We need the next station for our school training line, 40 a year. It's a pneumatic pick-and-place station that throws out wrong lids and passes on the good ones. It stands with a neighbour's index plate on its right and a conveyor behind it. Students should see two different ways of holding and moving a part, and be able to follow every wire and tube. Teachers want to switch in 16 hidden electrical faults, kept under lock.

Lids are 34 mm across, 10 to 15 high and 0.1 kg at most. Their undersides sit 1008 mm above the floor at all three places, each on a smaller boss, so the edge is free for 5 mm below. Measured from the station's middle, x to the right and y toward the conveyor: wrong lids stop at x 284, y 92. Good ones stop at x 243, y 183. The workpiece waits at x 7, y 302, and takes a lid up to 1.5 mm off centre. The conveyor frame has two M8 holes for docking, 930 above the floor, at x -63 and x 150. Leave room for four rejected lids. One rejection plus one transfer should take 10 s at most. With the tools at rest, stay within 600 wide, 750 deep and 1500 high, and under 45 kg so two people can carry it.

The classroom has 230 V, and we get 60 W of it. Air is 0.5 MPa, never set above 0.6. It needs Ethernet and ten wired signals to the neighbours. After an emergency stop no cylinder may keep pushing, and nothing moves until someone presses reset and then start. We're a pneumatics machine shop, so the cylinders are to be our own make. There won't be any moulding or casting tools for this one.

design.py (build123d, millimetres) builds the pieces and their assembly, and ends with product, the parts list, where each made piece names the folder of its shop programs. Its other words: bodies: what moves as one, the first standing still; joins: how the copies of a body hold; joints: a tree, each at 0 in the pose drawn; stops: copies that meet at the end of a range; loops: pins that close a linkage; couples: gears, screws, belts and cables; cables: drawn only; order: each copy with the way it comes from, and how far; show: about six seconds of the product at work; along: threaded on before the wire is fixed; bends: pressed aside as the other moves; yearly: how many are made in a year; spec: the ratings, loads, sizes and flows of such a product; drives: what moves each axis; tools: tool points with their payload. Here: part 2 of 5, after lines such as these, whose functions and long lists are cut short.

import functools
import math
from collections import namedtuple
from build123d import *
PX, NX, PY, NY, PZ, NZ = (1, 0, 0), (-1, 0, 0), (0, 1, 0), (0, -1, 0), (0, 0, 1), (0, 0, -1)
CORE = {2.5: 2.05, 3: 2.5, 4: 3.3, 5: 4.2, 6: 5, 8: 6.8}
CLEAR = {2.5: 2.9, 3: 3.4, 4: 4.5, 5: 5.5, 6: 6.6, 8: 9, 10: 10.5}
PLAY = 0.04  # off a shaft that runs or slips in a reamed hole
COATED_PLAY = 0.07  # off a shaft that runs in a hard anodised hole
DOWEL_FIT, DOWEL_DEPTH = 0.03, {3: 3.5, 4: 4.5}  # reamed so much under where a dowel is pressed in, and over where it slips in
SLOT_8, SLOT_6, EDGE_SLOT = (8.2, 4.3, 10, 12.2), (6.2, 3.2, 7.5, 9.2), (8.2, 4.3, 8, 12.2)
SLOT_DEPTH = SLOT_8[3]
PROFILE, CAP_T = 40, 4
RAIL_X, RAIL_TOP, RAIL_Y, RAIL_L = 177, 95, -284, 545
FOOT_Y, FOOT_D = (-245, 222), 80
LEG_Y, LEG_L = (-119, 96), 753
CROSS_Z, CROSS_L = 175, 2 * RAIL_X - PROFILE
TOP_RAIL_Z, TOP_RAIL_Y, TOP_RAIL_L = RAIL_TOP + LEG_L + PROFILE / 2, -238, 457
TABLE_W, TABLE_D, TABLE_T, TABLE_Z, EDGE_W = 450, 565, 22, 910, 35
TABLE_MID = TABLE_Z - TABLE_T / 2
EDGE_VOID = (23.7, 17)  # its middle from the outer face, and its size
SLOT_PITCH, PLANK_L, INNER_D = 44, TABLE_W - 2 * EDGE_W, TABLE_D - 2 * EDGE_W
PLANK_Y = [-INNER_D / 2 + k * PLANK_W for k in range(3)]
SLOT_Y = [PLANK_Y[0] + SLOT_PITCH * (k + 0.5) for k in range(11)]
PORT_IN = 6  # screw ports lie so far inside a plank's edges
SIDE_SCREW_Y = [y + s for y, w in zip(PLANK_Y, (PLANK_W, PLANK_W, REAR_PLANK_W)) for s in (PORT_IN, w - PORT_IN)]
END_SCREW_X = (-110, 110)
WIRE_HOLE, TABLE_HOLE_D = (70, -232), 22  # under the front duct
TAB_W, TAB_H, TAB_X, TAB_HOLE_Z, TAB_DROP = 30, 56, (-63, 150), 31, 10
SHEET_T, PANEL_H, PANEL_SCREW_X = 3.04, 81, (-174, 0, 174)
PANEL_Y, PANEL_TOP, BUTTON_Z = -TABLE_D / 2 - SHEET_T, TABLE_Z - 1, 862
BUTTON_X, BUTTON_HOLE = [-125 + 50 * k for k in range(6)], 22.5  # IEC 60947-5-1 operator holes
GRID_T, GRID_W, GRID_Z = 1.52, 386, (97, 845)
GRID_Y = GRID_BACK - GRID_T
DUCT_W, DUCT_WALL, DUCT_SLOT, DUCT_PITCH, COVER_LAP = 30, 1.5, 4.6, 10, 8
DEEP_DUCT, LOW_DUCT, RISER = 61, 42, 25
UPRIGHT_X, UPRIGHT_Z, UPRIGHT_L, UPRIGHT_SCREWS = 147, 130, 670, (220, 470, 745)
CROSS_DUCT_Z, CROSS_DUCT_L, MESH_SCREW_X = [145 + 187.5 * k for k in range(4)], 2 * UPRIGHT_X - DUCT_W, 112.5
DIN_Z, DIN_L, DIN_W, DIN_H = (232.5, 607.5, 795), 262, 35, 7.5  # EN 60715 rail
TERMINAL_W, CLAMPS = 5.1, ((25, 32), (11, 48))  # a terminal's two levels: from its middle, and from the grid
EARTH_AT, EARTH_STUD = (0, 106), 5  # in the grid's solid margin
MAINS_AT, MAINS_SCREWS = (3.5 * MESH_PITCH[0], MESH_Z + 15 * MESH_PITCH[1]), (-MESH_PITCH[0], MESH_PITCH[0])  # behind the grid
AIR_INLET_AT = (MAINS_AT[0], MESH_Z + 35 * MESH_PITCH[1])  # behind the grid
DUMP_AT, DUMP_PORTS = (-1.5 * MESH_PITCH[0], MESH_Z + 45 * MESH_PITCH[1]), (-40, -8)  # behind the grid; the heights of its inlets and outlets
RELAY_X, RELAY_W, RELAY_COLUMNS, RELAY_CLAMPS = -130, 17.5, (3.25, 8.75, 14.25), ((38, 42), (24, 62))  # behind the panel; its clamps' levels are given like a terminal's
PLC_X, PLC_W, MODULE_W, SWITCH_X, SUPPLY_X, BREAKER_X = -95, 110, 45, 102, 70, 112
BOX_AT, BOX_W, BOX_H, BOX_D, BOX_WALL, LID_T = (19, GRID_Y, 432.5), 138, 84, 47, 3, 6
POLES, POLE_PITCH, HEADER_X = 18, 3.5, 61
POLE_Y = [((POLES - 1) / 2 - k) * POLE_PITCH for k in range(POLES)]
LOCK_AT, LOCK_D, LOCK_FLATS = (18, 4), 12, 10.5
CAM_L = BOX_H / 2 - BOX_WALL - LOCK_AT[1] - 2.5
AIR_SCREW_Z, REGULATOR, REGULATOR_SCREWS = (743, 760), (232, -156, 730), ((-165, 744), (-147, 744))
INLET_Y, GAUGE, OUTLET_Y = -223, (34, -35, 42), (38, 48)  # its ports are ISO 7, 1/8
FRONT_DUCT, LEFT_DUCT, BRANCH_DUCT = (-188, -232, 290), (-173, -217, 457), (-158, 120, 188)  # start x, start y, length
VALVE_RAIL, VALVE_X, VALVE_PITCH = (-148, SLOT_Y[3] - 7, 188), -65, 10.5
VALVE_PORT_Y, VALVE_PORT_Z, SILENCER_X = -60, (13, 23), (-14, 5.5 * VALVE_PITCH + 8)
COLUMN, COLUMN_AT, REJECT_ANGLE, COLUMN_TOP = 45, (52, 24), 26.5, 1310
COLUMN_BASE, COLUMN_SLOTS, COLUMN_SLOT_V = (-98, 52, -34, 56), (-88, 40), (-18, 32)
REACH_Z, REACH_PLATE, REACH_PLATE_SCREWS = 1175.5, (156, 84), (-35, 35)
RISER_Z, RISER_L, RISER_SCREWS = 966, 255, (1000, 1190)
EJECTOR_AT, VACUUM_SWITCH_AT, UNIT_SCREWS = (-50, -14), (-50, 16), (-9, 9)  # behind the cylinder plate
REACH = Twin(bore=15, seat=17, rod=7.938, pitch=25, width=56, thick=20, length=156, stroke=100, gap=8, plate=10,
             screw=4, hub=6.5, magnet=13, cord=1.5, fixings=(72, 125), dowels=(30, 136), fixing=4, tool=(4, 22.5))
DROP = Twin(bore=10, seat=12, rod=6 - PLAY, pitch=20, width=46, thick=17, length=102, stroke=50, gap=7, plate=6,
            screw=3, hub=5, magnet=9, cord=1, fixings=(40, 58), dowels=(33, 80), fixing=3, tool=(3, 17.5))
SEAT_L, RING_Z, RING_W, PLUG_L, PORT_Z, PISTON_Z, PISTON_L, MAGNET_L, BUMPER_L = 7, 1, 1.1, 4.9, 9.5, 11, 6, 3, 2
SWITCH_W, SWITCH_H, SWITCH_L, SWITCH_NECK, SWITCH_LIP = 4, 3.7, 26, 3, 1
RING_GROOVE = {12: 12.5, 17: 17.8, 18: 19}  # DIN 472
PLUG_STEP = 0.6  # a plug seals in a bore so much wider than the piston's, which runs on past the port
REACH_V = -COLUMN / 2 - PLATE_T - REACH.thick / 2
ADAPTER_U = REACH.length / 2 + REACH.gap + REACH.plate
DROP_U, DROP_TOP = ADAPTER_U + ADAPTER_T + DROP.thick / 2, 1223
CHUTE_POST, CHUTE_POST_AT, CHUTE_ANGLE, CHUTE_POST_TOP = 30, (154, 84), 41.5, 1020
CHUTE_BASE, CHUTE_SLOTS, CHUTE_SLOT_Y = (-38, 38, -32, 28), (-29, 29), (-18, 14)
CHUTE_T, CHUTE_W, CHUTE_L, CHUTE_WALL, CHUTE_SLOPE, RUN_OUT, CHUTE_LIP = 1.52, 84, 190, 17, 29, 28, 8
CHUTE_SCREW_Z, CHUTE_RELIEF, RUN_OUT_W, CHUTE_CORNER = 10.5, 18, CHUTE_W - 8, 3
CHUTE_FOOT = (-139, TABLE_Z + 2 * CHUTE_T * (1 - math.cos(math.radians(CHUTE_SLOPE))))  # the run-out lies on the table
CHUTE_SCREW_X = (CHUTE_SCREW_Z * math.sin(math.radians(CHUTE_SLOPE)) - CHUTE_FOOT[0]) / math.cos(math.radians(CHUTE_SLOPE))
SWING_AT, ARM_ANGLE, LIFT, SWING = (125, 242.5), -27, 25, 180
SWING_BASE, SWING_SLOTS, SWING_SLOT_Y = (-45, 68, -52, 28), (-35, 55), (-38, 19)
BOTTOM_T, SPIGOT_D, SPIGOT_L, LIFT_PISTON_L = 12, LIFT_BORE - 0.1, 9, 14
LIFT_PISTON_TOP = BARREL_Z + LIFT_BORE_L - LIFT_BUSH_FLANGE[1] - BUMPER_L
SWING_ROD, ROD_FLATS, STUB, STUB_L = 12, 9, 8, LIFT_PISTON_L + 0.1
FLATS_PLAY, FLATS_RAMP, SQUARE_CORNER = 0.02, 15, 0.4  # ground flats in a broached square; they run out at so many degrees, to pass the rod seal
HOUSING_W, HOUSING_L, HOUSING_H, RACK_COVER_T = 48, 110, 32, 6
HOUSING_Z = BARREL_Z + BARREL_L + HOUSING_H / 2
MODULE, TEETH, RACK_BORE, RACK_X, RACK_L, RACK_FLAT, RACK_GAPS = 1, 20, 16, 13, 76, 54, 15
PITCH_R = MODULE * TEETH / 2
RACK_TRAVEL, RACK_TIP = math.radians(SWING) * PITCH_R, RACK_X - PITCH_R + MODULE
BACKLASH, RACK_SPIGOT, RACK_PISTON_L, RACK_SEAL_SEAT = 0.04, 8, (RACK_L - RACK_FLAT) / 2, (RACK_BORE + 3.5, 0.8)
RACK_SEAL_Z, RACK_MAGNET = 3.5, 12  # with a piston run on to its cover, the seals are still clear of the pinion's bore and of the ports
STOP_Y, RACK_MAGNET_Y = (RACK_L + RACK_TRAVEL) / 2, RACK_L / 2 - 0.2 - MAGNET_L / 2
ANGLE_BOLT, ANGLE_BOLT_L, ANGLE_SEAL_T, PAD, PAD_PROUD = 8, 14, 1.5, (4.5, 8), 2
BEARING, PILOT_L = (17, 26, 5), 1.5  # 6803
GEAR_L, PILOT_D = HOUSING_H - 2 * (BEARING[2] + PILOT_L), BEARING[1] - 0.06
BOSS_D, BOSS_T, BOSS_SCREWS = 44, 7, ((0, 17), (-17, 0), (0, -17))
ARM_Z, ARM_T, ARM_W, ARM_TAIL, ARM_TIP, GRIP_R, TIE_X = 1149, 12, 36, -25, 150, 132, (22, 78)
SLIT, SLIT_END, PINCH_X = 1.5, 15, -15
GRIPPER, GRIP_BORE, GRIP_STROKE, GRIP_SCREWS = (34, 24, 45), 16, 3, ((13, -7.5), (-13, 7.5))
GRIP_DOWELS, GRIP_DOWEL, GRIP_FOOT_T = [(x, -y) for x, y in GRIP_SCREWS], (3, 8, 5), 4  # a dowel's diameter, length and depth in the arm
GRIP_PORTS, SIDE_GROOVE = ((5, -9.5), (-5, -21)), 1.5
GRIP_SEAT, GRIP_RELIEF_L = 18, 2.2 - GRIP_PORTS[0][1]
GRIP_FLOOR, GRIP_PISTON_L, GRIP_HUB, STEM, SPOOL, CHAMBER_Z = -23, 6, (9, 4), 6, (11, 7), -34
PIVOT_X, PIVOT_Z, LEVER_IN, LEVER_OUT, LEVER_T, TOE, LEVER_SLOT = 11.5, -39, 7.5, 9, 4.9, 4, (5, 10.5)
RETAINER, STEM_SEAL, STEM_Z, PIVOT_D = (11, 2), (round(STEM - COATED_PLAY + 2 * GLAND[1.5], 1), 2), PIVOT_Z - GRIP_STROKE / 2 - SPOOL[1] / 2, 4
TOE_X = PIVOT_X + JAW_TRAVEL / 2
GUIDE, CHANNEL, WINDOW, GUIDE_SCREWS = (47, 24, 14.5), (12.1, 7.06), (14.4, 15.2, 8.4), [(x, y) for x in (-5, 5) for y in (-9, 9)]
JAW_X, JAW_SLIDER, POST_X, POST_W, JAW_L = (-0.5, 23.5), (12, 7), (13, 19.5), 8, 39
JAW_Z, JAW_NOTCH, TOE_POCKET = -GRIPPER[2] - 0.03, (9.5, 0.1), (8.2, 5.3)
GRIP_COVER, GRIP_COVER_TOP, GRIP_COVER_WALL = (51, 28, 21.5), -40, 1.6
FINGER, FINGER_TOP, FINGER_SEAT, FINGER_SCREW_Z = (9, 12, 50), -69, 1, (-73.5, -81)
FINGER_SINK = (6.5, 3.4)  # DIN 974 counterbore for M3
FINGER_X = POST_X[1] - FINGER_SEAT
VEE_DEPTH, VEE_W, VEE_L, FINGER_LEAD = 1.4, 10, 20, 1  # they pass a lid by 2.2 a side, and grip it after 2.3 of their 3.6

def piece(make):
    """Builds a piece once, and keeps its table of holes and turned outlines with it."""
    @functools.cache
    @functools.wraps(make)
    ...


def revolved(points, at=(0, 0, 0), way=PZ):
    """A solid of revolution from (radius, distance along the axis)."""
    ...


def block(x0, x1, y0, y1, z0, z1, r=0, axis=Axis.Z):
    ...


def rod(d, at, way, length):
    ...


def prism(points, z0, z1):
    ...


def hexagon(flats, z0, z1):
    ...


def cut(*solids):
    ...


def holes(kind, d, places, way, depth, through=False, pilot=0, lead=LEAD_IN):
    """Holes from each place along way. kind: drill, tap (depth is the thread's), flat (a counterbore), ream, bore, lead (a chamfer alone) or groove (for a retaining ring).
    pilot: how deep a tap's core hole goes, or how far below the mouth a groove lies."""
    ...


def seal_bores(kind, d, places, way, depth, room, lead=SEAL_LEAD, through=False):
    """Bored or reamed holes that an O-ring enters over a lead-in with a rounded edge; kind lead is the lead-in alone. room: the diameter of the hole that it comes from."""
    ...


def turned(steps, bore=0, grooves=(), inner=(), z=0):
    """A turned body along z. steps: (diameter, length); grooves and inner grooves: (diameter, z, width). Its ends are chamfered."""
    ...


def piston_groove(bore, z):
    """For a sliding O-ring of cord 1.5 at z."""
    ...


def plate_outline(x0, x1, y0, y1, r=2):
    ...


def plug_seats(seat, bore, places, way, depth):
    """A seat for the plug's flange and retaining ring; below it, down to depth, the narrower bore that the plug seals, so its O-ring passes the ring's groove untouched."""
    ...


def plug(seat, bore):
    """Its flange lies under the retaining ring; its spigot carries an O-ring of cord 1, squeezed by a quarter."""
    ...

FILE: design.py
@piece
def make_rack():
    """Along z, with its teeth toward -x; a piston and a magnet are bonded on each end, and the air presses the piston against its shoulder."""
    pitch, line, slope = math.pi * MODULE, PITCH_R - RACK_X, math.tan(math.radians(20))
    half, spigot = pitch / 4 + BACKLASH / 4, (RACK_SPIGOT - PLAY, RACK_PISTON_L)
    gap = [(line - 2 * MODULE, half + 2 * MODULE * slope), (line + 1.25 * MODULE, half - 1.25 * MODULE * slope)]
    with BuildPart() as p:
        turned([spigot, (RACK_BORE - 0.3, RACK_FLAT), spigot], z=-RACK_L / 2)
        cut(block(-RACK_BORE, -RACK_TIP, -RACK_BORE, RACK_BORE, -RACK_L / 2, RACK_L / 2))
        with BuildSketch(Plane.XZ):
            with GridLocations(0, pitch, 1, RACK_GAPS):
                Polygon(*[(x, -z) for x, z in gap], *gap[::-1], align=None)
        extrude(amount=RACK_BORE, both=True, mode=Mode.SUBTRACT)
    return p.part


@piece
def make_rack_piston():
    """z = 0 lies on the rack's shoulder. The magnet is sunk in its face, whose rim meets the cover if a stop bolt is backed out by more than 7 degrees."""
    with BuildPart() as p:
        turned([(RACK_BORE - COATED_PLAY, RACK_PISTON_L)], RACK_SPIGOT, [piston_groove(RACK_BORE, RACK_SEAL_Z)])
        holes("flat", RACK_MAGNET + 0.2, [(0, 0, RACK_PISTON_L)], NZ, MAGNET_L + 0.2)
    return p.part


def gear_outline():
    """Involute teeth, 20 degrees, with a gap on +x."""
    pressure, root, tip = math.radians(20), PITCH_R - 1.25 * MODULE, PITCH_R + MODULE
    base = PITCH_R * math.cos(pressure)
    def half(r):
        a = math.acos(min(base / r, 1))
        return (math.pi * MODULE - BACKLASH) / (4 * PITCH_R) + math.tan(pressure) - pressure - math.tan(a) + a
    def polar(r, a):
        return (r * math.cos(a), r * math.sin(a), 0)
    edges, step = [], 2 * math.pi / TEETH
    for mid in [step * (k + 0.5) for k in range(TEETH)]:
        for s in (-1, 1):
            edges.append(Edge.make_line(polar(root, mid + s * half(base)), polar(base, mid + s * half(base))))
            edges.append(Edge.make_three_point_arc(*[polar(r, mid + s * half(r)) for r in (base, PITCH_R + 0.1, tip)]))
        edges.append(Edge.make_three_point_arc(polar(tip, mid - half(tip)), polar(tip, mid), polar(tip, mid + half(tip))))
        edges.append(Edge.make_three_point_arc(polar(root, mid + half(base)), polar(root, mid + step / 2), polar(root, mid + step - half(base))))
    return Face(Wire(edges))


def square_hole():
    """Its corners are left filled as far as the rod allows, for the rim's sake."""
    a, b = ROD_FLATS / 2, ROD_FLATS / 2 - SQUARE_CORNER
    return [(a, -b), (a, b), (b, a), (-b, a), (-a, b), (-a, -b), (-b, -a), (b, -a)]


@piece
def make_pinion():
    journal, shoulder = (BEARING[0] + 0.01, BEARING[2]), (19.4, 0.5)
    with BuildPart() as p:
        turned([journal, shoulder, (2 * (PITCH_R + MODULE), GEAR_L - 2 * shoulder[1]), shoulder, journal], ROD_FLATS, z=-GEAR_L / 2 - BEARING[2])
        cut(rod(BEARING[1], (0, 0, -GEAR_L / 2), PZ, GEAR_L).cut(Solid.extrude(gear_outline(), (0, 0, GEAR_L)).moved(Pos(0, 0, -GEAR_L / 2))))
        cut(prism(square_hole(), -HOUSING_H / 2, HOUSING_H / 2))
    return p.part


@piece
def make_bearing_cap():
    """z = 0 lies on the rack housing."""
    screws = [(x, y, BOSS_T) for x, y in BOSS_SCREWS]
    with BuildPart() as p:
        turned([(PILOT_D, PILOT_L - 0.1), (BOSS_D, BOSS_T)], SWING_ROD + 1, z=0.1 - PILOT_L)
        holes("flat", 22, [(0, 0, 0.1 - PILOT_L)], PZ, PILOT_L)
        holes("drill", CLEAR[4], screws, NZ, BOSS_T, True)
        holes("flat", 7.6, screws, NZ, 4.2)
    return p.part


def arm_outline():
    with BuildSketch() as s:
        with Locations(((ARM_TAIL + ARM_TIP) / 2, 0)):
            Rectangle(ARM_TIP - ARM_TAIL, ARM_W)
        fillet(s.vertices().group_by(Axis.X)[-1], 5)
    return s.sketch


@piece
def make_arm():
    """Its tail, slit on past the square hole, is drawn shut on the rod's flats."""
    screws = [(GRIP_R + x, y, ARM_T) for x, y in GRIP_SCREWS]
    pinch, jaw = (PINCH_X, -ARM_W / 2, ARM_T / 2), (ARM_W - SLIT) / 2
    with BuildPart() as p:
        extrude(arm_outline(), ARM_T)
        holes("drill", ROD_FLATS, [(0, 0, ARM_T)], NZ, ARM_T, True)
        Box(ROD_FLATS, ROD_FLATS, 2 * ARM_T, mode=Mode.SUBTRACT)
        cut(block(ARM_TAIL, SLIT_END, -SLIT / 2, SLIT / 2, 0, ARM_T))
        holes("drill", CLEAR[4], screws, NZ, ARM_T, True)
        holes("flat", 8, screws, NZ, 4.5)
        holes("ream", GRIP_DOWEL[0] - DOWEL_FIT, [(GRIP_R + x, y, 0) for x, y in GRIP_DOWELS], PZ, GRIP_DOWEL[2])
        holes("drill", CLEAR[4], [pinch], PY, jaw, True)
        holes("flat", 8, [pinch], PY, 6)
        holes("tap", 4, [(PINCH_X, ARM_W / 2, ARM_T / 2)], NY, jaw, True)
    return p.part


# ---------------------------------------------------------------- gripper
def guide_outline():
    return plate_outline(-GUIDE[0] / 2, GUIDE[0] / 2, -GUIDE[1] / 2, GUIDE[1] / 2, 1)


@piece
def make_gripper_body():
    """Its foot, under the cover, roofs the jaws' channel from end to end."""
    l, w, h = GRIPPER
    with BuildPart() as p:
        extrude(plate_outline(-l / 2, l / 2, -w / 2, w / 2, 1), -h)
        extrude(Pos(0, 0, -h) * guide_outline(), GRIP_FOOT_T)
        cut(*[block(-SWITCH_W / 2, SWITCH_W / 2, y - SIDE_GROOVE, y + SIDE_GROOVE, -h, 0) for y in (-w / 2, w / 2)])
        cut(block(-GUIDE[0] / 2, GUIDE[0] / 2, -LEVER_SLOT[0] / 2, LEVER_SLOT[0] / 2, -h, LEVER_SLOT[1] - h))
        plug_seats(GRIP_SEAT, GRIP_BORE, [(0, 0, 0)], NZ, GRIP_RELIEF_L)
        seal_bores("bore", GRIP_BORE, [(0, 0, -GRIP_RELIEF_L)], NZ, -GRIP_FLOOR - GRIP_RELIEF_L, GRIP_BORE + PLUG_STEP, PLUG_STEP / 2)
        holes("bore", RETAINER[0], [(0, 0, GRIP_FLOOR)], NZ, RETAINER[1])
        holes("flat", STEM_SEAL[0], [(0, 0, GRIP_FLOOR - RETAINER[1])], NZ, STEM_SEAL[1])
        seal_floor = GRIP_FLOOR - RETAINER[1] - STEM_SEAL[1]
        holes("ream", STEM, [(0, 0, seal_floor)], NZ, seal_floor - CHAMBER_Z, True, lead=0)
        holes("flat", SPOOL[0] + 1, [(0, 0, -h)], PZ, h + CHAMBER_Z)
        holes("tap", 4, [(x, y, 0) for x, y in GRIP_SCREWS], NZ, 10)
        holes("ream", GRIP_DOWEL[0] + DOWEL_FIT, [(x, y, 0) for x, y in GRIP_DOWELS], NZ, DOWEL_DEPTH[GRIP_DOWEL[0]])
        holes("tap", 2.5, [(x, y, -h) for x, y in GUIDE_SCREWS], PZ, 6.5)
        holes("tap", 5, [(l / 2, y, z) for y, z in GRIP_PORTS], NX, 5, pilot=13)
        holes("ream", PIVOT_D - 0.02, [(x, -w / 2, PIVOT_Z) for x in (-PIVOT_X, PIVOT_X)], PY, w, True)
    return p.part


@piece
def make_gripper_plug():
    return plug(GRIP_SEAT, GRIP_BORE)


@piece
def make_gripper_piston():
    with BuildPart() as p:
        turned([(GRIP_BORE - 0.1, GRIP_PISTON_L), GRIP_HUB], 3.2, [piston_groove(GRIP_BORE, GRIP_PISTON_L / 2)])
    return p.part


@piece
def make_seal_retainer():
    with BuildPart() as p:
        turned([(RETAINER[0] + 0.04, RETAINER[1])], STEM + 0.3)
    return p.part


@piece
def make_stem():
    """The levers' toes lie in the groove of its spool."""
    length = GRIP_FLOOR - STEM_Z
    with BuildPart() as p:
        turned([SPOOL, (STEM - COATED_PLAY, length - SPOOL[1])], 0, [(3.5, (SPOOL[1] - TOE) / 2, TOE)])
        holes("tap", 3, [(0, 0, length)], NZ, 7.5)
    return p.part


def lever_outline():
    toes = [(-LEVER_IN, 0), (0, -LEVER_OUT)]
    with BuildSketch() as s:
        Circle(PIVOT_D / 2 + 1.5)
        with Locations(toes):
            Circle((TOE - 0.05) / 2)
        Rectangle(LEVER_IN, 2.4, align=(Align.MAX, Align.CENTER))
        Rectangle(2.4, LEVER_OUT, align=(Align.CENTER, Align.MAX))
        fillet([v for v in s.vertices() if min(abs(abs(v.X) - 1.2), abs(abs(v.Y) - 1.2)) < 1e-4], 1)
    return s.sketch


@piece
def make_lever():
    with BuildPart() as p:
        extrude(lever_outline(), LEVER_T / 2, both=True)
        holes("ream", PIVOT_D + 0.03, [(0, 0, LEVER_T / 2)], NZ, LEVER_T, True)
    return p.part


def jaw_window(side, grow=0):
    x, l, w = WINDOW
    return plate_outline(side * x - l / 2, side * x + l / 2, -w / 2 - grow, w / 2 + grow, 2.4)


@piece
def make_jaw_guide():
    l, _, h = GUIDE
    with BuildPart() as p:
        extrude(guide_outline(), -h)
        cut(block(-l / 2, l / 2, -CHANNEL[0] / 2, CHANNEL[0] / 2, -CHANNEL[1], 0))
        for side in (-1, 1):
            extrude(jaw_window(side), -h, mode=Mode.SUBTRACT)
        holes("drill", CLEAR[2.5], [(x, y, 0) for x, y in GUIDE_SCREWS], NZ, h, True)
        holes("tap", 3, [(0, 0, -h)], PZ, h - CHANNEL[1], True)
    return p.part


def toe_pocket():
    return plate_outline(TOE_X - TOE / 2, TOE_X + TOE / 2, -TOE_POCKET[0] / 2, TOE_POCKET[0] / 2, 1.6)


def jaw_notch():
    return plate_outline(JAW_X[0] - 4, JAW_NOTCH[0], -JAW_SLIDER[0] / 2 - 4, JAW_NOTCH[1], 2.5)


@piece
def make_jaw():
    """z = 0 is the top of its slider, as it lies when open. The slider's tail runs beside that of the other jaw, so that each bears over 24."""
    with BuildPart() as p:
        add(block(*JAW_X, -JAW_SLIDER[0] / 2, JAW_SLIDER[0] / 2, -JAW_SLIDER[1], 0))
        add(block(*POST_X, -POST_W / 2, POST_W / 2, -JAW_L, 0))
        extrude(jaw_notch(), -JAW_SLIDER[1], mode=Mode.SUBTRACT)
        extrude(toe_pocket(), -TOE_POCKET[1], mode=Mode.SUBTRACT)
        holes("tap", 3, [(POST_X[1], 0, z - JAW_Z) for z in FINGER_SCREW_Z], NX, POST_X[1] - POST_X[0], True)
    return p.part


@piece
def make_jaw_cover():
    l, w, h = GRIP_COVER
    floor = -GRIPPER[2] - GUIDE[2]
    with BuildPart() as p:
        add(block(-l / 2, l / 2, -w / 2, w / 2, GRIP_COVER_TOP - h, GRIP_COVER_TOP, 2.5))
        cut(block(GRIP_COVER_WALL - l / 2, l / 2 - GRIP_COVER_WALL, GRIP_COVER_WALL - w / 2, w / 2 - GRIP_COVER_WALL, floor, GRIP_COVER_TOP, 0.8))
        for side in (-1, 1):
            extrude(jaw_window(side, 0.3), -2 * GRIPPER[2], mode=Mode.SUBTRACT)
        cut(rod(CLEAR[3], (0, 0, floor), NZ, h), *[rod(5, (x, y, floor), NZ, h) for x, y in GUIDE_SCREWS])
    return p.part


def finger_vee(z=0, grow=0):
    """A flat V that centres a round lid and holds it upright on two lines."""
    slope = 2 * VEE_DEPTH / VEE_W
    apex = FINGER_X + VEE_DEPTH + grow * math.hypot(1, slope)
    side = [(apex - VEE_W * slope, VEE_W), (FINGER_X - 9, VEE_W)]
    with BuildSketch(Plane.XY.offset(z)) as s:
        Polygon((apex, 0), *side, *[(x, -y) for x, y in side[::-1]], align=None)
        fillet(s.vertices().group_by(Axis.X)[-1], 4 + grow)
    return s.sketch


@piece
def make_finger():
    """In the gripper's frame; the step on its inner face sits under the jaw's post."""
    t, w, l = FINGER
    screws = [(FINGER_X + t, 0, z) for z in FINGER_SCREW_Z]
    with BuildPart() as p:
        add(block(FINGER_X, FINGER_X + t, -w / 2, w / 2, FINGER_TOP - l, FINGER_TOP, 1, Axis.X))
        cut(block(FINGER_X, POST_X[1], -w, w, JAW_Z - JAW_L, FINGER_TOP))
        extrude(finger_vee(FINGER_TOP - l), VEE_L, mode=Mode.SUBTRACT)
        loft([finger_vee(FINGER_TOP - l, FINGER_LEAD), finger_vee(FINGER_TOP - l + FINGER_LEAD)], ruled=True, mode=Mode.SUBTRACT)
        holes("drill", CLEAR[3], screws, NX, t, True)
        holes("flat", FINGER_SINK[0], screws, NX, FINGER_SINK[1])
    return p.part


# ---------------------------------------------------------------- standard parts
def fused(*solids, less=()):
    with BuildPart() as p:
        add(list(solids))
        if less:
            cut(*less)
    return p.part


def shank(d, length):
    c = min(0.12 * d, 0.6)
    return [(0, -length), (d / 2 - c, -length), (d / 2, c - length), (d / 2, 0)]


@functools.cache
def cap_screw(d, length):
    head, key = {2.5: (4.5, 2), 3: (5.5, 2.5), 4: (7, 3), 5: (8.5, 4), 6: (10, 5), 8: (13, 6)}[d]
    return fused(revolved([*shank(d, length), (head / 2, 0), (head / 2, 0.9 * d), (0.45 * head, d), (0, d)]), less=[hexagon(key, 0.45 * d, d)])


@functools.cache
def button_screw(d, length):
    head, key = {3: (5.7, 2), 4: (7.6, 2.5), 5: (9.5, 3), 6: (10.5, 4), 8: (14, 5)}[d]
    h = 0.55 * d
    return fused(revolved([*shank(d, length), (head / 2, 0), (head / 2, 0.15 * h), (0.45 * head, 0.4 * h), (0.2 * head, h), (0, h)]), less=[hexagon(key, 0.4 * h, h)])


def tapping_screw(d, length):
    return fused(revolved([(0, -length), (0.3, -length), (d / 2, 0.8 * d - length), (d / 2, 0), (2.75, 0), (2.75, 1.4), (1.8, 2.4), (0, 2.4)]), less=[block(-1.5, 1.5, -0.3, 0.3, 1.2, 3), block(-0.3, 0.3, -1.5, 1.5, 1.2, 3)])


@functools.cache
def set_screw(d, length):
    return fused(revolved([*shank(d, length), (0, 0)]), less=[hexagon(d / 2, -2, 0)])


@functools.cache
def hex_bolt(d, length, flats, head):
    return fused(revolved([*shank(d, length), (0, 0)]), hexagon(flats, 0, head))


@functools.cache
def nut(d, flats, height):
    return fused(hexagon(flats, 0, height), less=[rod(d, (0, 0, 0), PZ, height)])


@functools.cache
def ring(inside, outside, height):
    return fused(revolved([(inside / 2, 0), (outside / 2, 0), (outside / 2, height), (inside / 2, height)]))


@functools.cache
def pin(d, length, c=0.3):
    return fused(revolved([(0, 0), (d / 2 - c, 0), (d / 2, c), (d / 2, length - c), (d / 2 - c, length), (0, length)]))


@functools.cache
def o_ring(bore, cord):
    return fused(Solid.make_torus((bore + cord) / 2, cord / 2))


@functools.cache
def retaining_ring(bore):
    """DIN 472, as it lies in its groove."""
    eyes = [(x, bore / 2 - 2.2, 0) for x in (-2.9, 2.9)]
    return fused(ring(bore - 2.6, RING_GROOVE[bore] - 0.02, 1), *[rod(3.7, at, PZ, 1) for at in eyes], less=[block(-1.2, 1.2, 0, bore, 0, 1), *[rod(1.7, at, PZ, 1) for at in eyes]])


def snap_ring(bore):
    """Of flat wire 1 x 1.4. It has no lugs, so it passes a rod of 6 when squeezed into a bore of 12."""
    return fused(ring(RING_GROOVE[bore] - 2.8, RING_GROOVE[bore] - 0.02, 1), less=[block(-1.5, 1.5, 0, bore, 0, 1)])


def stop_bolt():
    """z = 0 is its top; the pad's pocket leaves room for it to bulge."""
    return fused(revolved([*shank(ANGLE_BOLT, ANGLE_BOLT_L), (0, 0)]), less=[hexagon(4, -4, 0), rod(PAD[0] + 0.8, (0, 0, -ANGLE_BOLT_L), PZ, PAD[1] - PAD_PROUD)])


def stop_pad(squeeze=0):
    """Both bolts have the same pad; the one on which the rack stands is squeezed flush, and bulges."""
    d, length = PAD
    return fused(rod(d * math.sqrt(length / (length - squeeze)), (0, 0, squeeze - ANGLE_BOLT_L - PAD_PROUD), PZ, length - squeeze))


def earth_stud():
    return fused(revolved([(0, 0), (EARTH_STUD / 2, 0), (EARTH_STUD / 2, 11.4), (EARTH_STUD / 2 - 0.6, 12), (0, 12)]))


def lock_nut():
    return fused(hexagon(8, 0, 4.7), revolved([(0, 4.7), (3.75, 4.7), (3.2, 6.2), (0, 6.2)]), less=[rod(EARTH_STUD, (0, 0, 0), PZ, 7)])


@functools.cache
def slot_nut(d, slot=SLOT_8):
    """z = 0 is the profile's face, x runs along the slot. A sprung ball presses on the slot's floor, and keeps the nut where it is put."""
    opening, lip, half, depth = slot
    ball = revolved([(0, lip), (2.6, lip), (2.6, depth - 1), (1.7, depth - 1), (1.2, depth - 0.4), (0.4, depth), (0, depth)], (6.6, 0, 0), NZ)
    return fused(block(-6.5, 9.5, -0.65 * half, 0.65 * half, -lip - depth / 3, -lip), block(-6.5, 9.5, 0.2 - opening / 2, opening / 2 - 0.2, -lip, 2 - lip), ball, less=[rod(d, (0, 0, 0), NZ, depth)])


def clip_nut():
    """z = 0 lies on the back of the grid."""
    return fused(block(-7, 7, -8, 8, -3, 0), block(-3.5, 3.5, -4.3, 4.3, 0, 1.2), less=[rod(4, (0, 0, 2), NZ, 6)])


@functools.cache
def end_cap(size):
    plate, r = block(-size / 2, size / 2, -size / 2, size / 2, 0, CAP_T, 3), CORE[8 if size >= PROFILE else 6] / 2
    barbs = [p for z in (-1, -4, -7) for p in ((r - 0.5, z), (r + 0.045, z), (r + 0.045, z - 1.5), (r - 0.5, z - 2.5))]
    return fused(plate.chamfer(0.8, None, plate.edges().group_by(Axis.Z)[-1]), revolved([(0, 0), (r - 0.5, 0), *barbs, (0, -9.5)]))


def corner_cap():
    """A quarter round with the edge's groove; its peg points along -y into the side edge, whose last screw passes through it."""
    h, mid, size = TABLE_T / 2 + 1, EDGE_VOID[0], EDGE_VOID[1] - 0.3
    quarter = Solid.make_cylinder(EDGE_W + 1, 2 * h, Plane((0, 0, -h)), 90)
    peg = block(EDGE_W - mid - size / 2, EDGE_W - mid + size / 2, -2 * PORT_IN, 0, -size / 2, size / 2)
    return fused(quarter, peg, less=[revolved([(EDGE_W - 7, -4), (50, -4), (50, 4), (EDGE_W - 7, 4)]), rod(CLEAR[4], (0, -PORT_IN, 0), PX, EDGE_W)])


def foot_disc():
    r = FOOT_D / 2
    return fused(revolved([(0, 0), (r, 0), (r, 6), (r - 3, 8), (13, 16), (10, 18), (6, 18), (6, 8), (0, 8)]),
                 less=[s for y in (-26, 26) for s in (rod(12, (0, y, 6), PZ, 12), rod(6.6, (0, y, 0), PZ, 12))])


def foot_stud():
    return fused(rod(12, (0, 0, 8), PZ, 12), hexagon(14, 20, 29), revolved([(0, 29), (5, 29), (5, 115), (4, 116), (0, 116)]))


def duct_slots(length):
    count = int((length - 4) // DUCT_PITCH)
    return [(length - (count - 1) * DUCT_PITCH) / 2 + k * DUCT_PITCH for k in range(count)]


def duct_section(width, height):
    """Half of it: the wall steps in under the cover, and ends in a barb."""
    w, t, neck = width / 2, DUCT_WALL, height - COVER_LAP - 0.2
    return [(0, 0), (w, 0), (w, neck), (w - 1.6, neck), (w - 1.6, neck + 1.8), (w - 1.2, neck + 1.8), (w - 1.6, height - 1.2), (w - 2.6, height - 1.2), (w - 2.6, neck - 1), (w - t, neck - 2), (w - t, t), (0, t)]


def along_x(half, length):
    points = half[1:-1] + [(-y, z) for y, z in half[-2:0:-1]]
    return Solid.extrude(Face(Wire.make_polygon([(0, y, z) for y, z in points])), (length, 0, 0))


def mitres(length, width, height, sides):
    """What is sawn off at the start and the end; sides: for each, the y side that stays long, or 0."""
    return [prism([(x - way, s * (width / 2 + 1)), (x - way, -s * (width / 2 + 1)), (x + way * (width + 1), -s * (width / 2 + 1))], 0, height) for x, way, s in zip((0, length), (1, -1), sides) if s]


@functools.cache
def duct(length, width, height, screws, windows=(), ways=(), ends=()):
    """Along x, on z = 0. screws and ways: (x, y, d) in its floor; windows: (x0, x1, side) where fingers are broken out."""
    top = height - COVER_LAP - 3
    slots = [block(x - DUCT_SLOT / 2, x + DUCT_SLOT / 2, -width, width, 5, top) for x in duct_slots(length)]
    with BuildPart() as p:
        add(along_x(duct_section(width, height), length))
        cut(*slots, *[rod(d, (x, y, 0), PZ, DUCT_WALL) for x, y, d in screws + ways], *mitres(length, width, height, ends))
        for x0, x1, side in windows:
            cut(block(x0, x1, *sorted((side * (width / 2 - 3), side * width)), DUCT_WALL, top))
    return p.part


@functools.cache
def duct_cover(length, width, height, ends=()):
    w, low = width / 2, height - COVER_LAP
    return fused(along_x([(0, height), (w, height), (w, low), (w - 1.2, low), (w - 1.6, low + 1.6), (w - 1.1, low + 1.6), (w - 1.1, height - 1.2), (0, height - 1.2)], length), less=mitres(length, width, height, ends))


@functools.cache
def din_rail(length, screws):
    """EN 60715, 35 x 7.5, along x from 0. screws: (x, y, d)."""
    hat = along_x([(0, 0), (13.5, 0), (13.5, DIN_H - 1), (DIN_W / 2, DIN_H - 1), (DIN_W / 2, DIN_H), (12.5, DIN_H), (12.5, 1), (0, 1)], length)
    slots = [block(x - 7, x + 7, -2.6, 2.6, 0, 1, 2.5) for x in range(31, int(length) - 8, 25) if all(abs(x - s[0]) > 13 for s in screws)]
    return fused(hat, less=slots + [rod(d, (x, y, 0), PZ, 1) for x, y, d in screws])


def rail_seat(x0, x1):
    """The room for the rail in the back of a device, whose spring clips grip the rail's edges."""
    return block(x0, x1, -DIN_W / 2, DIN_W / 2, 0, DIN_H)


# Devices on a rail: x from their left side, y up from the rail's middle, z out from the grid
def controller(width):
    low, high, front = -44.5, 55.5, 82
    wells = [block(4, width - 4, high - 16, high, 44, front - 5, 3, Axis.Y), block(4, width - 4, low, low + 16, 44, front - 5, 3, Axis.Y)]
    doors = [block(0, width, y - 0.4, y + 0.4, front - 1, front) for y in (-4, 28)]
    vents = [block(x, x + 2, high - 2, high, 12, 36) for x in range(6, width - 6, 5)]
    return fused(block(0, width, low, high, 2, front, 2, Axis.Y), less=[rail_seat(0, width), *wells, *doors, *vents])


def network_switch():
    return fused(block(0, 26, -34, 55, 2, 80, 1), less=[rail_seat(0, 26), *[block(6, 20, y, y + 12, 70, 80) for y in (-28, -13, 2, 17)]])


def network_plug():
    """z = 0 is the face of its socket; IEC 60603-7."""
    boot = block(-6.5, 6.5, -5.5, 5.5, 12, 26, 3)
    return fused(block(-7, 7, -6, 6, -10, 12), boot.chamfer(2, None, boot.edges().group_by(Axis.Z)[-1]), block(-2, 2, -8.5, -6, 1, 16), less=[rod(5, (0, 0, 26), NZ, 8)])


def switch_plug():
    return fused(block(5, 21, -46, -34, 62, 75, 1), less=[rod(3, (x, -41, 75), NZ, 2) for x in (9, 17)])


def supply_terminal():
    """Three screw clamps; the wires enter from +y."""
    screws = [s for x in (-10, 0, 10) for s in (rod(7, (x, 6, 100), NZ, 1.5), block(x - 2.5, x + 2.5, 5.5, 6.5, 97.5, 100), block(x - 2.2, x + 2.2, 9, 12, 91.8, 96.2))]
    return fused(block(-16, 16, 0, 12, 86, 100), less=screws)


def relay():
    """A two-channel safety relay, with three columns of clamps on two levels, above and below."""
    half = [(49, 2), (49, 42), (28, 42), (28, 62), (17, 62), (17, 112)]
    body = Solid.extrude(Face(Wire.make_polygon([(0, y, z) for y, z in half + [(-y, z) for y, z in half[::-1]]])), (RELAY_W, 0, 0))
    clamps = [block(x - 1.6, x + 1.6, s * y - 2, s * y + 2, z - 4, z) for x in RELAY_COLUMNS for y, z in RELAY_CLAMPS for s in (-1, 1)]
    return fused(body, less=[rail_seat(0, RELAY_W), *clamps])


def power_supply():
    vents = [block(38.5, 40, y, y + 9, z, z + 3) for y in range(-42, 30, 13) for z in range(30, 80, 8)] + [block(x, x + 2.5, 38.5, 40, 20, 76) for x in range(5, 36, 5)]
    return fused(block(0, 40, -55, 40, 2, 101, 1.5), less=[rail_seat(0, 40), block(3, 37, 24, 40, 86, 101), block(3, 37, -55, -40, 86, 101), *vents])


def breaker():
    return fused(block(0, 17.5, -42, 42, 2, 48), block(0, 17.5, -22, 22, 48, 66), block(3, 14.5, 0, 8, 66, 73), less=[rail_seat(0, 17.5)])


def terminal():
    side = [(-32, 2), (32, 2), (32, 32), (18, 32), (18, 48), (-18, 48), (-18, 32), (-32, 32)]
    body = Solid.extrude(Face(Wire.make_polygon([(0.1, y, z) for y, z in side])), (TERMINAL_W - 0.2, 0, 0))
    return fused(body, less=[rail_seat(0, TERMINAL_W), *[block(1, TERMINAL_W - 1, y - 2, y + 2, z - 4, z) for y, z in [(s * y, z) for y, z in CLAMPS for s in (-1, 1)]]])


def mains_inlet():
    """z = 0 lies on the back of the grid; the mouth is that of IEC 60320 C14, and a nose leads the wires through the mesh."""
    pins = [block(x - 1, x + 1, y - 2, y + 2, -30, -17) for x, y in ((-7, -2), (7, -2), (0, 2))]
    return fused(fused(block(-31, 31, -16, 16, -34, 0, 3), less=[block(-12, 12, -8, 8, -34, -17, 2), *[rod(3, (x, 0, 0), NZ, 8) for x in MAINS_SCREWS]]), block(-10, 10, -4, 4, 0, GRID_T + 2), *pins)


def air_coupling():
    """z = 0 lies on the back of the grid; the hose of the room's supply goes on its nipple (ISO 6150 B)."""
    nipple = revolved([(0, 0), (6, 0), (6, 6), (4, 7), (4, 11), (5.5, 12), (5.5, 15), (4, 17), (4, 24), (0, 24)], (-15, 0, -24), NZ)
    return fused(block(-31, 31, -10, 10, -24, 0, 3), nipple, less=[rod(6, (15, 0, -24), PZ, 12), rod(5, (-15, 0, -48), PZ, 30), *[rod(3, (x, 0, 0), NZ, 8) for x in MAINS_SCREWS]])


def dump_valve():
    """z = 0 lies on the back of the grid. Twin inlets and outlets face +x, the silencer hangs below, and a nose leads the coil's wires through the mesh."""
    ports = [(31, y, z) for y in DUMP_PORTS for z in (-12, -26)]
    body = [block(-31, 31, -50, 10, -38, 0, 3), block(-10, 10, -4, 4, 0, GRID_T + 2), rod(16, (0, -50, -19), NY, 30), *[rod(11, at, PX, 8) for at in ports]]
    return fused(*body, less=[*[rod(6, at, PX, 8) for at in ports], *[rod(3, (x, 0, 0), NZ, 8) for x in MAINS_SCREWS]])


def hose_mount():
    """With its tie closed round two hoses along x."""
    return fused(block(-10, 10, -10, 10, 0, 2, 2), block(-2, 2, -7.6, 7.6, 0, 9.6, 3, Axis.X), less=[block(-3, 3, -6.4, 6.4, 2, 8.4, 2.5, Axis.X)])


def earth_lug():
    return fused(ring(EARTH_STUD + 0.3, 10, 1), block(4, 18, -2.5, 2.5, 0, 1), block(10, 18, -2.5, 2.5, 1, 5, 1, Axis.X))


def table_bush(d):
    """Pushed up into the table; z = 0 lies on its underside."""
    r = d / 2
    return fused(revolved([(r - 1.5, -2), (r + 2, -2), (r + 2, 0), (r + 0.3, 0), (r + 0.3, TABLE_T), (r - 1.5, TABLE_T)]))

def fault_terminal():
    """z = 0 lies on the board, wires enter from +x."""
    half = POLES * POLE_PITCH / 2
    entries = [block(13, 17, y - 1.2, y + 1.2, 3.5, 6.5) for y in POLE_Y] + [rod(2.4, (12, y, 10), NZ, 2) for y in POLE_Y]
    return fused(block(-2, 17, -half - 0.5, half + 0.5, 0, 10), less=entries)


def fault_switch():
    """Eight poles along y; z = 0 lies on the board."""
    sliders = [block(0.3, 1.9, y - 0.6, y + 0.6, 5, 6.6) for y in [2.54 * (k - 3.5) for k in range(8)]]
    return fused(block(-4.95, 4.95, -11, 11, 0, 5.6), *sliders)


def fault_lamp():
    """z = 0 lies on the board."""
    return fused(revolved([(0, 0), (2.9, 0), (2.9, 1), (2.5, 1), (2.5, 6), (1.8, 7.8), (0, 8.6)]))


def lock_barrel():
    """z = 0 is the lid's face."""
    flats = [block(*sorted((s * LOCK_FLATS / 2, s * LOCK_D)), -LOCK_D, LOCK_D, -LID_T - 3, 0) for s in (-1, 1)]
    return fused(revolved([(4, -LID_T - 3), (LOCK_D / 2, -LID_T - 3), (LOCK_D / 2, 0), (10, 0), (10, 1.5), (7, 4), (4, 4)]), less=flats)


def lock_plug():
    """With its key in it, and the spare on a ring."""
    key = [block(-1, 1, -3.5, 3.5, 4, 11), rod(21, (-1, 0, 20), PX, 2), Solid.make_torus(10, 0.8, Plane((0, -10, 25), z_dir=PZ)), rod(19, (0, -27, 24), PZ, 2), block(-3, 3, -60, -34, 24, 26)]
    return fused(rod(7.9, (0, 0, -LID_T - 3.1), PZ, LID_T + 7.1), block(-2, 2, -2, 2, -LID_T - 4.9, -LID_T), *key, less=[rod(3, (0, 0, -LID_T - 4.9), PZ, 6)])


def lock_cam():
    return fused(block(-5, 5, -6, CAM_L, -LID_T - 5.1, -LID_T - 3.1, 3), less=[block(-2, 2, -2, 2, -20, 0)])


# Operators: z = 0 is the panel's face, z toward the viewer
def legend_plate():
    return fused(block(-15, 15, -16, 27, 0, 1.5, 1.5), block(-13, 13, 16, 25.5, 1.5, 2), less=[rod(BUTTON_HOLE, (0, 0, 0), PZ, 2)])


def bezel():
    return fused(revolved([(0, -18), (11, -18), (11, 1.5), (14.5, 1.5), (14.5, 10), (13.5, 12), (12, 12), (12, 6), (0, 6)]))


def push_cap():
    return fused(revolved([(0, 6), (11.9, 6), (11.9, 13.5), (10.5, 14.5), (0, 13.5)]))


def selector_knob():
    return fused(rod(23.8, (0, 0, 6), PZ, 9), block(-3.5, 3.5, -16, 13, 14, 28, 3))


def mushroom():
    return fused(revolved([(0, 6), (11.9, 6), (11.9, 14), (9, 16), (9, 27), (19, 29), (20, 31), (20, 38), (17, 42), (13, 43.2), (12.5, 42.2), (11, 42.6), (10.5, 43.7), (0, 44.5)]))


def contact_block():
    return fused(block(-15, 15, -20, 20, -SHEET_T - 40, -SHEET_T, 2), less=[rod(22, (0, 0, 0), NZ, 20)])


# Air unit: from the middle of the regulator's body
def regulator_body():
    taps = [rod(4, (-20, y - REGULATOR[1], z - REGULATOR[2]), PX, 12) for y, z in REGULATOR_SCREWS]
    return fused(block(-20, 20, -20, 20, -12, 22, 4), rod(38, (0, 0, -22), PZ, 10), block(14, 40, -31, -15, 0, 16, 3), less=[*taps, rod(9.7, (0, -20, 6), PY, 8), rod(9.7, (0, 20, -4), NY, 8)])


def regulator_knob():
    flutes = [rod(3, (14.5 * math.cos(a), 14.5 * math.sin(a), 52), PZ, 30) for a in [k * math.pi / 6 for k in range(12)]]
    return fused(revolved([(0, 22), (18, 22), (17, 44), (14.5, 46), (13.5, 79), (12, 81), (0, 81)]), less=flutes)


def filter_bowl():
    return fused(revolved([(0, -87), (9, -87), (15.5, -81), (16.5, -22), (14.5, -22), (13.5, -79), (8, -84), (0, -84)]))


def filter_element():
    return fused(revolved([(0, -70), (12, -70), (12, -66), (9, -66), (9, -38), (13, -38), (13, -22), (0, -22)]))


def drain_cock():
    return fused(rod(13, (0, 0, -87), NZ, 5), rod(10, (0, 0, -92), NZ, 7))


def gauge_case():
    x, y, z = GAUGE
    return fused(rod(43, GAUGE, PY, 19), rod(10, (x, y + 11, 16), PZ, 8), less=[rod(39, GAUGE, PY, 3)])


def gauge_dial():
    ticks = [block(-0.3, 0.3, 2, 2.3, 14, 17.5).rotate(Axis.Y, a) for a in range(-135, 136, 27)]
    needle = block(-0.6, 0.6, 1.2, 2, -5, 14).rotate(Axis.Y, 60)
    return fused(*[s.moved(Pos(GAUGE)) for s in (rod(39, (0, 2, 0), PY, 1), needle, rod(4, (0, 1, 0), PY, 1))], less=[s.moved(Pos(GAUGE)) for s in ticks])


def inlet_elbow():
    y = INLET_Y - REGULATOR[1]
    return fused(rod(9.7, (0, -13, 6), NY, 7), rod(15, (0, -20, 6), NY, 38), Solid.make_sphere(10.5, Plane((0, y, 6))), rod(14, (0, y, 6), NZ, 12), less=[rod(9.7, (0, y, -6), PZ, 7)])


def shut_off_valve():
    y = INLET_Y - REGULATOR[1]
    return fused(rod(9.7, (0, y, 0), NZ, 6), rod(14, (0, y, -6), NZ, 48), block(-9, 9, y - 10, y + 12, -36, -14, 2), less=[rod(9.7, (0, y, -54), PZ, 7)])


def shut_off_knob():
    y = INLET_Y - REGULATOR[1] - 10
    return fused(rod(17, (0, y, -25), NY, 6), block(-3, 3, y - 15, y - 5, -34, -16, 2, Axis.Y))


def inlet_fitting():
    y = INLET_Y - REGULATOR[1]
    return fused(rod(9.7, (0, y, -48), NZ, 6), hexagon(13, -72, -54).moved(Pos(0, y)), rod(12, (0, y, -72), NZ, 11), less=[rod(6, (0, y, -83), PZ, 10)])


def outlet_elbow():
    return fused(rod(9.7, (0, 13, -4), PY, 7), rod(14, (0, 20, -4), PY, 22), block(-7, 7, 31, 55, -58, 3, 6), less=[rod(6, (0, y, -58), PZ, 10) for y in OUTLET_Y])


# Valve manifold: x from the middle of the first valve, y from the middle of the rail, z up from the table
def valve_manifold():
    end = 5.5 * VALVE_PITCH
    ports = [rod(8, (k * VALVE_PITCH, VALVE_PORT_Y, z), PY, 8) for k in range(6) for z in VALVE_PORT_Z] + [rod(12, (x, VALVE_PORT_Y, 16), PY, 10) for x in SILENCER_X]
    def end_block(x0, x1):
        side = [(-52, 2), (8, 2), (8, 61), (-22, 68), (-52, 61)]
        return Solid.extrude(Face(Wire.make_polygon([(x0, y, z) for y, z in side])), (x1 - x0, 0, 0))
    body = [block(-6, end + 1, -52, 20, 2, 44), end_block(end, end + 16), end_block(-50, -VALVE_PITCH / 2), block(-76, -50, -52, 8, 2, 42), block(end, end + 20, 8, 24, 2, 18), block(-76, -60, 8, 24, 2, 18)]
    mouths = [rod(4, (k * VALVE_PITCH, VALVE_PORT_Y, z), PY, 6) for k in range(6) for z in VALVE_PORT_Z] + [rod(6, (x, VALVE_PORT_Y, 16), PY, 8) for x in SILENCER_X]
    exhausts = [rod(8, (x, -52, 47), PY, 10) for x in SILENCER_X] + [rod(4, (end + 16, y, z), NX, 2) for y, z in ((-36, 17), (-15, 32))]
    return fused(*body, *ports, less=[block(-80, 90, -DIN_W / 2, DIN_W / 2, 0, DIN_H), *mouths, *exhausts])


def valve():
    w = VALVE_PITCH / 2 - 0.25
    return fused(block(-w, w, -54, -2, 44, 62, 0.8, Axis.Y), block(-w, w, -2, 30, 44, 65, 0.8, Axis.Y), less=[rod(3, (0, 6, 65), NZ, 1), block(1 - w, w - 1, -54, -53, 47, 59)])


def silencer():
    return fused(revolved([(0, -9), (4, -9), (4, 0), (8, 0), (8, 6), (6, 7), (6.5, 31), (4.5, 34), (0, 34)]))


def blanking_plug():
    return fused(revolved([(0, -6), (2, -6), (2, 0), (2.8, 0), (2.8, 9), (0, 9)]))


def valve_plug():
    hood = Solid.extrude(Face(Wire.make_polygon([(-71, y, z) for y, z in ((-50, 42), (2, 42), (2, 64), (-14, 82), (-34, 82), (-50, 64))])), (16, 0, 0))
    return fused(hood, rod(12, (-63, -24, 82), PZ, 4))


# Fittings: z = 0 is the face round the port, the tube leaves along +x
def speed_controller():
    body = revolved([(0, -3.5), (2.5, -3.5), (2.5, 0), (4.8, 0), (4.8, 14), (3.5, 14), (3.5, 17), (1.5, 17), (1.5, 19), (2.6, 19), (2.6, 23), (0, 23)])
    return fused(body, rod(9, (0, 0, 7), PX, 18), less=[rod(4, (18, 0, 7), NX, 8), rod(2.4, (0, 0, 7), PX, 12), rod(2.4, (0, 0, -3.5), PZ, 12)])


def elbow():
    return fused(revolved([(0, -3.5), (2.5, -3.5), (2.5, 0), (4.2, 0), (4.2, 12), (3, 13), (0, 13)]), rod(8.4, (0, 0, 8), PX, 10), less=[rod(4, (10, 0, 8), NX, 5), rod(2.4, (0, 0, 8), PX, 6), rod(2.4, (0, 0, -3.5), PZ, 13)])


def reed_switch():
    """Along z; y = 0 is the face with the groove."""
    w, neck, l = SWITCH_W / 2 - 0.1, SWITCH_NECK / 2 - 0.1, SWITCH_L / 2
    return fused(block(-w, w, -SWITCH_H, -SWITCH_LIP, -l, l), block(-neck, neck, -SWITCH_LIP, 0, -l, l), less=[rod(2, (0, 0, -9), NY, 0.8)])


def cup_stem():
    """z = 0 is the top of the cup plate, z down."""
    return fused(rod(6, (0, 0, -6), PZ, 17), rod(7.5, (0, 0, 11), PZ, 14), rod(4, (0, 0, 25), PZ, 3), less=[rod(2, (0, 0, -6), PZ, 36), rod(3, (0, 0, -6), PZ, 4.5)])


def barb(*places):
    """Screwed into a cup's stem, in the stem's frame."""
    barbs = [revolved([(0, -11), (1.3, -11), (1.3, -14), (1.6, -14), (1.2, -16.5), (0, -16.5)], (0, y, 0)) for y in places]
    passages = [rod(1.4, (0, y, -16.5), PZ, 8) for y in places] + [rod(1.4, (0, 0, -9), PZ, 7), rod(1.4, (0, -3.2, -8.5), PY, 6.4)]
    return fused(rod(3, (0, 0, -6), PZ, 3.5), hexagon(8, -11, -6).rotate(Axis.Z, 90), *barbs, less=passages)


def tie_mount():
    """With its tie closed round two tubes along x."""
    return fused(block(-6, 6, -6, 6, 0, 1.2, 1), block(-1.3, 1.3, -5.4, 5.4, 0, 6.8, 2, Axis.X), less=[block(-2, 2, -4.4, 4.4, 1.2, 5.8, 1.5, Axis.X)])


def cup():
    return fused(revolved([(2, 25), (3.5, 25), (3.5, 30), (2.6, 31.5), (4.4, 35), (3.8, 35), (1, 31), (1, 28), (2, 28)]))


def vacuum_unit(height):
    return fused(block(-16, 16, -height / 2, height / 2, 0, 14, 2), less=[*[rod(CLEAR[3], (x, 0, 0), PZ, 14) for x in UNIT_SCREWS], rod(4, (0, 0, 14), NZ, 3)])


def heat_set_insert():
    return fused(revolved([(1.5, -5), (2, -5), (2, 0), (1.5, 0)]))


# ---------------------------------------------------------------- where everything stands
def facing(at, z=PZ, x=None):
    return Plane(at, x_dir=x, z_dir=z).location


def point(frame, x=0, y=0, z=0):
    return [round(v, 3) for v in (frame * Pos(x, y, z)).position]


def way(frame, direction):
    return [round(v, 5) for v in (frame * Pos(*direction)).position - frame.position]


def on_grid(x, z, out=0):
    return facing((x, GRID_Y - out, z), NY, PX)


REJECT = Pos(*COLUMN_AT) * Rot(0, 0, REJECT_ANGLE)
ON_PLATE = REJECT * facing((0, -COLUMN / 2, REACH_Z), NY, PX)
IN_REACH = REJECT * facing((-REACH.length / 2, REACH_V, REACH_Z), PX, PZ)
IN_DROP = REJECT * facing((DROP_U, REACH_V, DROP_TOP), NZ, PY)
ON_ADAPTER = REJECT * facing((ADAPTER_U, REACH_V, REACH_Z), PX, PY)
CUP_HEAD = IN_DROP * Pos(0, 0, DROP.length + DROP.gap + DROP.plate)
CHUTE_AXES = Pos(*CHUTE_POST_AT) * Rot(0, 0, CHUTE_ANGLE)
ON_CHUTE = CHUTE_AXES * Pos(CHUTE_FOOT[0], -(CHUTE_POST + CHUTE_W) / 2, CHUTE_FOOT[1]) * Rot(0, -CHUTE_SLOPE, 0)
ROD_AXIS = Pos(*SWING_AT)
IN_HOUSING = ROD_AXIS * Pos(0, 0, HOUSING_Z)
IN_RACK = IN_HOUSING * facing((RACK_X, -RACK_TRAVEL / 2, 0), PY, PX)
ARM = ROD_AXIS * Rot(0, 0, ARM_ANGLE)
HAND = ARM * Pos(GRIP_R, 0, ARM_Z)
HAND_SIDES = [HAND, HAND * Rot(0, 0, 180)]
IN_BOX = facing(BOX_AT, NY, PX)
IN_LOCK = IN_BOX * Pos(*LOCK_AT, BOX_D)
AIR, VALVES, FLIP = Pos(*REGULATOR), Pos(VALVE_X, VALVE_RAIL[1], TABLE_Z), Rot(180, 0, 0)
SIDES = (-1, 1)
LEGS = [(s * RAIL_X, y) for s in SIDES for y in LEG_Y]
FEET = [(s * RAIL_X, y) for s in SIDES for y in FOOT_Y]
RAIL_BOTTOM, TABLE_BOTTOM = RAIL_TOP - PROFILE, TABLE_Z - TABLE_T
OPERATORS = [facing((x, PANEL_Y, BUTTON_Z), NY, PX) for x in BUTTON_X]
TOP_TERMINAL_X = [x + k * TERMINAL_W for x, n in ((-110, 10), (-14, 9)) for k in range(n)]
LOW_TERMINAL_X = [-96 + k * TERMINAL_W for k in range(24)]
EARTH_TERMINAL_X = [32 + k * TERMINAL_W for k in range(4)]
TABS = [facing((x, TABLE_D / 2, TABLE_MID), PY, NX) for x in TAB_X]
DUCT_SCREW_Y = SLOT_Y[0] - FRONT_DUCT[1]
TABLE_DUCTS = {  # place, length, screws, windows, ways
    "Front": (Pos(*FRONT_DUCT[:2], TABLE_Z), FRONT_DUCT[2], ((60, DUCT_SCREW_Y, 5.5), (220, DUCT_SCREW_Y, 5.5)), ((1.5, 28.5, 1), (100, 110, 1), (178, 200, 1)), ((WIRE_HOLE[0] - FRONT_DUCT[0], WIRE_HOLE[1] - FRONT_DUCT[1], TABLE_HOLE_D),)),
    "Left": (facing((*LEFT_DUCT[:2], TABLE_Z), PZ, PY), LEFT_DUCT[2], tuple((SLOT_Y[k] - LEFT_DUCT[1], 0, 5.5) for k in (2, 9)), ((281, 296, -1), (323.5, 350.5, -1), (111, 151, -1)), ()),
    "Branch": (Pos(*BRANCH_DUCT[:2], TABLE_Z), BRANCH_DUCT[2], tuple((x, SLOT_Y[8] - BRANCH_DUCT[1], 5.5) for x in (30, 160)), (), ()),
}
VALVE_RAIL_SCREWS = tuple((x, SLOT_Y[3] - VALVE_RAIL[1], 5.5) for x in (15, 176))
ON_RISER = REJECT * facing((COLUMN / 2, 0, RISER_Z), PX, PZ)
UPRIGHT_SCREW_X, NETWORK_Z = 143, 560


def table_duct(name):
    place, length, screws, windows, ways = TABLE_DUCTS[name]
    return duct(length, DUCT_W, LOW_DUCT, screws, windows, ways)


def upright(side):
    screws = tuple((z - UPRIGHT_Z, side * (UPRIGHT_X - UPRIGHT_SCREW_X), CLEAR[4]) for z in UPRIGHT_SCREWS)
    windows = [(z, 13) for z in CROSS_DUCT_Z[1:]] + [(NETWORK_Z, 6)] * (side > 0)
    return duct(UPRIGHT_L, DUCT_W, DEEP_DUCT, screws, tuple((z - UPRIGHT_Z - h, z - UPRIGHT_Z + h, side) for z, h in windows), ends=(-side, 0))


def mesh_screws(length):
    return tuple((length / 2 + s * MESH_SCREW_X, 0, CLEAR[4]) for s in SIDES)


def in_column_slot(u, slot_y):
    a = math.radians(REJECT_ANGLE)
    return point(REJECT, u, (slot_y - COLUMN_AT[1] - u * math.sin(a)) / math.cos(a))[:2]


BASE_SCREWS = [in_column_slot(COLUMN_SLOTS[0], SLOT_Y[5]), in_column_slot(COLUMN_SLOTS[1], SLOT_Y[6]), *[(CHUTE_POST_AT[0] + x, SLOT_Y[7]) for x in CHUTE_SLOTS],
               *[(SWING_AT[0] + x, y) for x in SWING_SLOTS for y in SLOT_Y[9:]]]
DUCT_SCREWS = [point(place, x, y)[:2] for place, _, screws, _, _ in TABLE_DUCTS.values() for x, y, _ in screws]
RAIL_SCREWS = [(VALVE_RAIL[0] + x, VALVE_RAIL[1] + y) for x, y, _ in VALVE_RAIL_SCREWS]
MESH_SCREWS = [(s * UPRIGHT_SCREW_X, z, DUCT_WALL) for s in SIDES for z in UPRIGHT_SCREWS] + [(s * MESH_SCREW_X, z, t) for zs, t in ((CROSS_DUCT_Z, DUCT_WALL), (DIN_Z, 1)) for z in zs for s in SIDES]
CHUTE_SCREW = point(CHUTE_AXES.inverse() * ON_CHUTE, CHUTE_SCREW_X, CHUTE_W / 2, CHUTE_SCREW_Z)
SIDE_X = SWING_AT[0] + COLUMN / 2
ENDS = [(-1, NY), (1, PY)]
PISTON_BOTTOM = LIFT_PISTON_TOP - LIFT_PISTON_L
BOTTOM_DUCT_L = 2 * UPRIGHT_X + DUCT_W
RACK_ENDS = [IN_RACK * FLIP, IN_RACK]
STOP_BOLTS = [IN_HOUSING * facing((RACK_X, s * (STOP_Y + ANGLE_BOLT_L), 0), out) for s, out in ENDS]
BEHIND_GRID = (MAINS_AT, AIR_INLET_AT, DUMP_AT)
ON_SWITCH = on_grid(SWITCH_X, DIN_Z[1])

AT = {
    "Floor rail": [facing((s * RAIL_X, RAIL_Y, RAIL_TOP - PROFILE / 2), PY, PX) for s in SIDES],
    "Top rail": [facing((s * RAIL_X, TOP_RAIL_Y, TOP_RAIL_Z), PY, PX) for s in SIDES],
    "Leg": [Pos(x, y, RAIL_TOP) for x, y in LEGS],
    "Cross member": [facing((-CROSS_L / 2, y, CROSS_Z), PX, PY) for y in LEG_Y],
    "Lower leg screw": [facing((x, y, RAIL_BOTTOM + SLOT_DEPTH), NZ) for x, y in LEGS],
    "Upper leg screw": [Pos(x, y, TABLE_BOTTOM - SLOT_DEPTH) for x, y in LEGS],
    "Cross screw": [facing((s * (CROSS_L / 2 + SLOT_8[1]), y, CROSS_Z), (s, 0, 0)) for s in SIDES for y in LEG_Y],
    "Rail cap": [facing((s * RAIL_X, y + length * (e > 0), z), out, PX) for e, out in ENDS for s in SIDES for y, length, z in ((RAIL_Y, RAIL_L, RAIL_TOP - PROFILE / 2), (TOP_RAIL_Y, TOP_RAIL_L, TOP_RAIL_Z))],
    "Foot disc": [Pos(x, y) * Rot(0, 0, 35) for x, y in FEET],
    "Foot stud": [Pos(x, y) for x, y in FEET],
    "Foot washer": [Pos(x, y, z) for z in (RAIL_BOTTOM - 2, RAIL_TOP) for x, y in FEET],
    "Foot nut": [Pos(x, y, z) for z in (RAIL_BOTTOM - 10.4, RAIL_TOP + 2) for x, y in FEET],
    **{name: [facing((-PLANK_L / 2, y, TABLE_Z), PX, PY)] for name, y in zip(("Front plank", "Middle plank", "Rear plank"), PLANK_Y)},
    "Side edge": [facing((s * TABLE_W / 2, -INNER_D / 2, TABLE_MID), PY, (0, 0, s)) for s in SIDES],
    **{name: [facing((-PLANK_L / 2, s * TABLE_D / 2, TABLE_MID), PX, (0, 0, -s))] for name, s in zip(("End edge", "Rear edge"), SIDES)},
    "Side edge screw": [facing((s * (TABLE_W / 2 - SLOT_DEPTH), y, TABLE_MID), (s, 0, 0)) for s in SIDES for y in SIDE_SCREW_Y],
    "End edge screw": [facing((x, s * (TABLE_D / 2 - SLOT_DEPTH), TABLE_MID), (0, s, 0)) for s in SIDES for x in END_SCREW_X],
    "Corner cap": [Pos(sx * PLANK_L / 2, sy * INNER_D / 2, TABLE_MID) * Rot(180 * (sy < 0), 180 * (sx < 0), 0) for sy in SIDES for sx in SIDES],
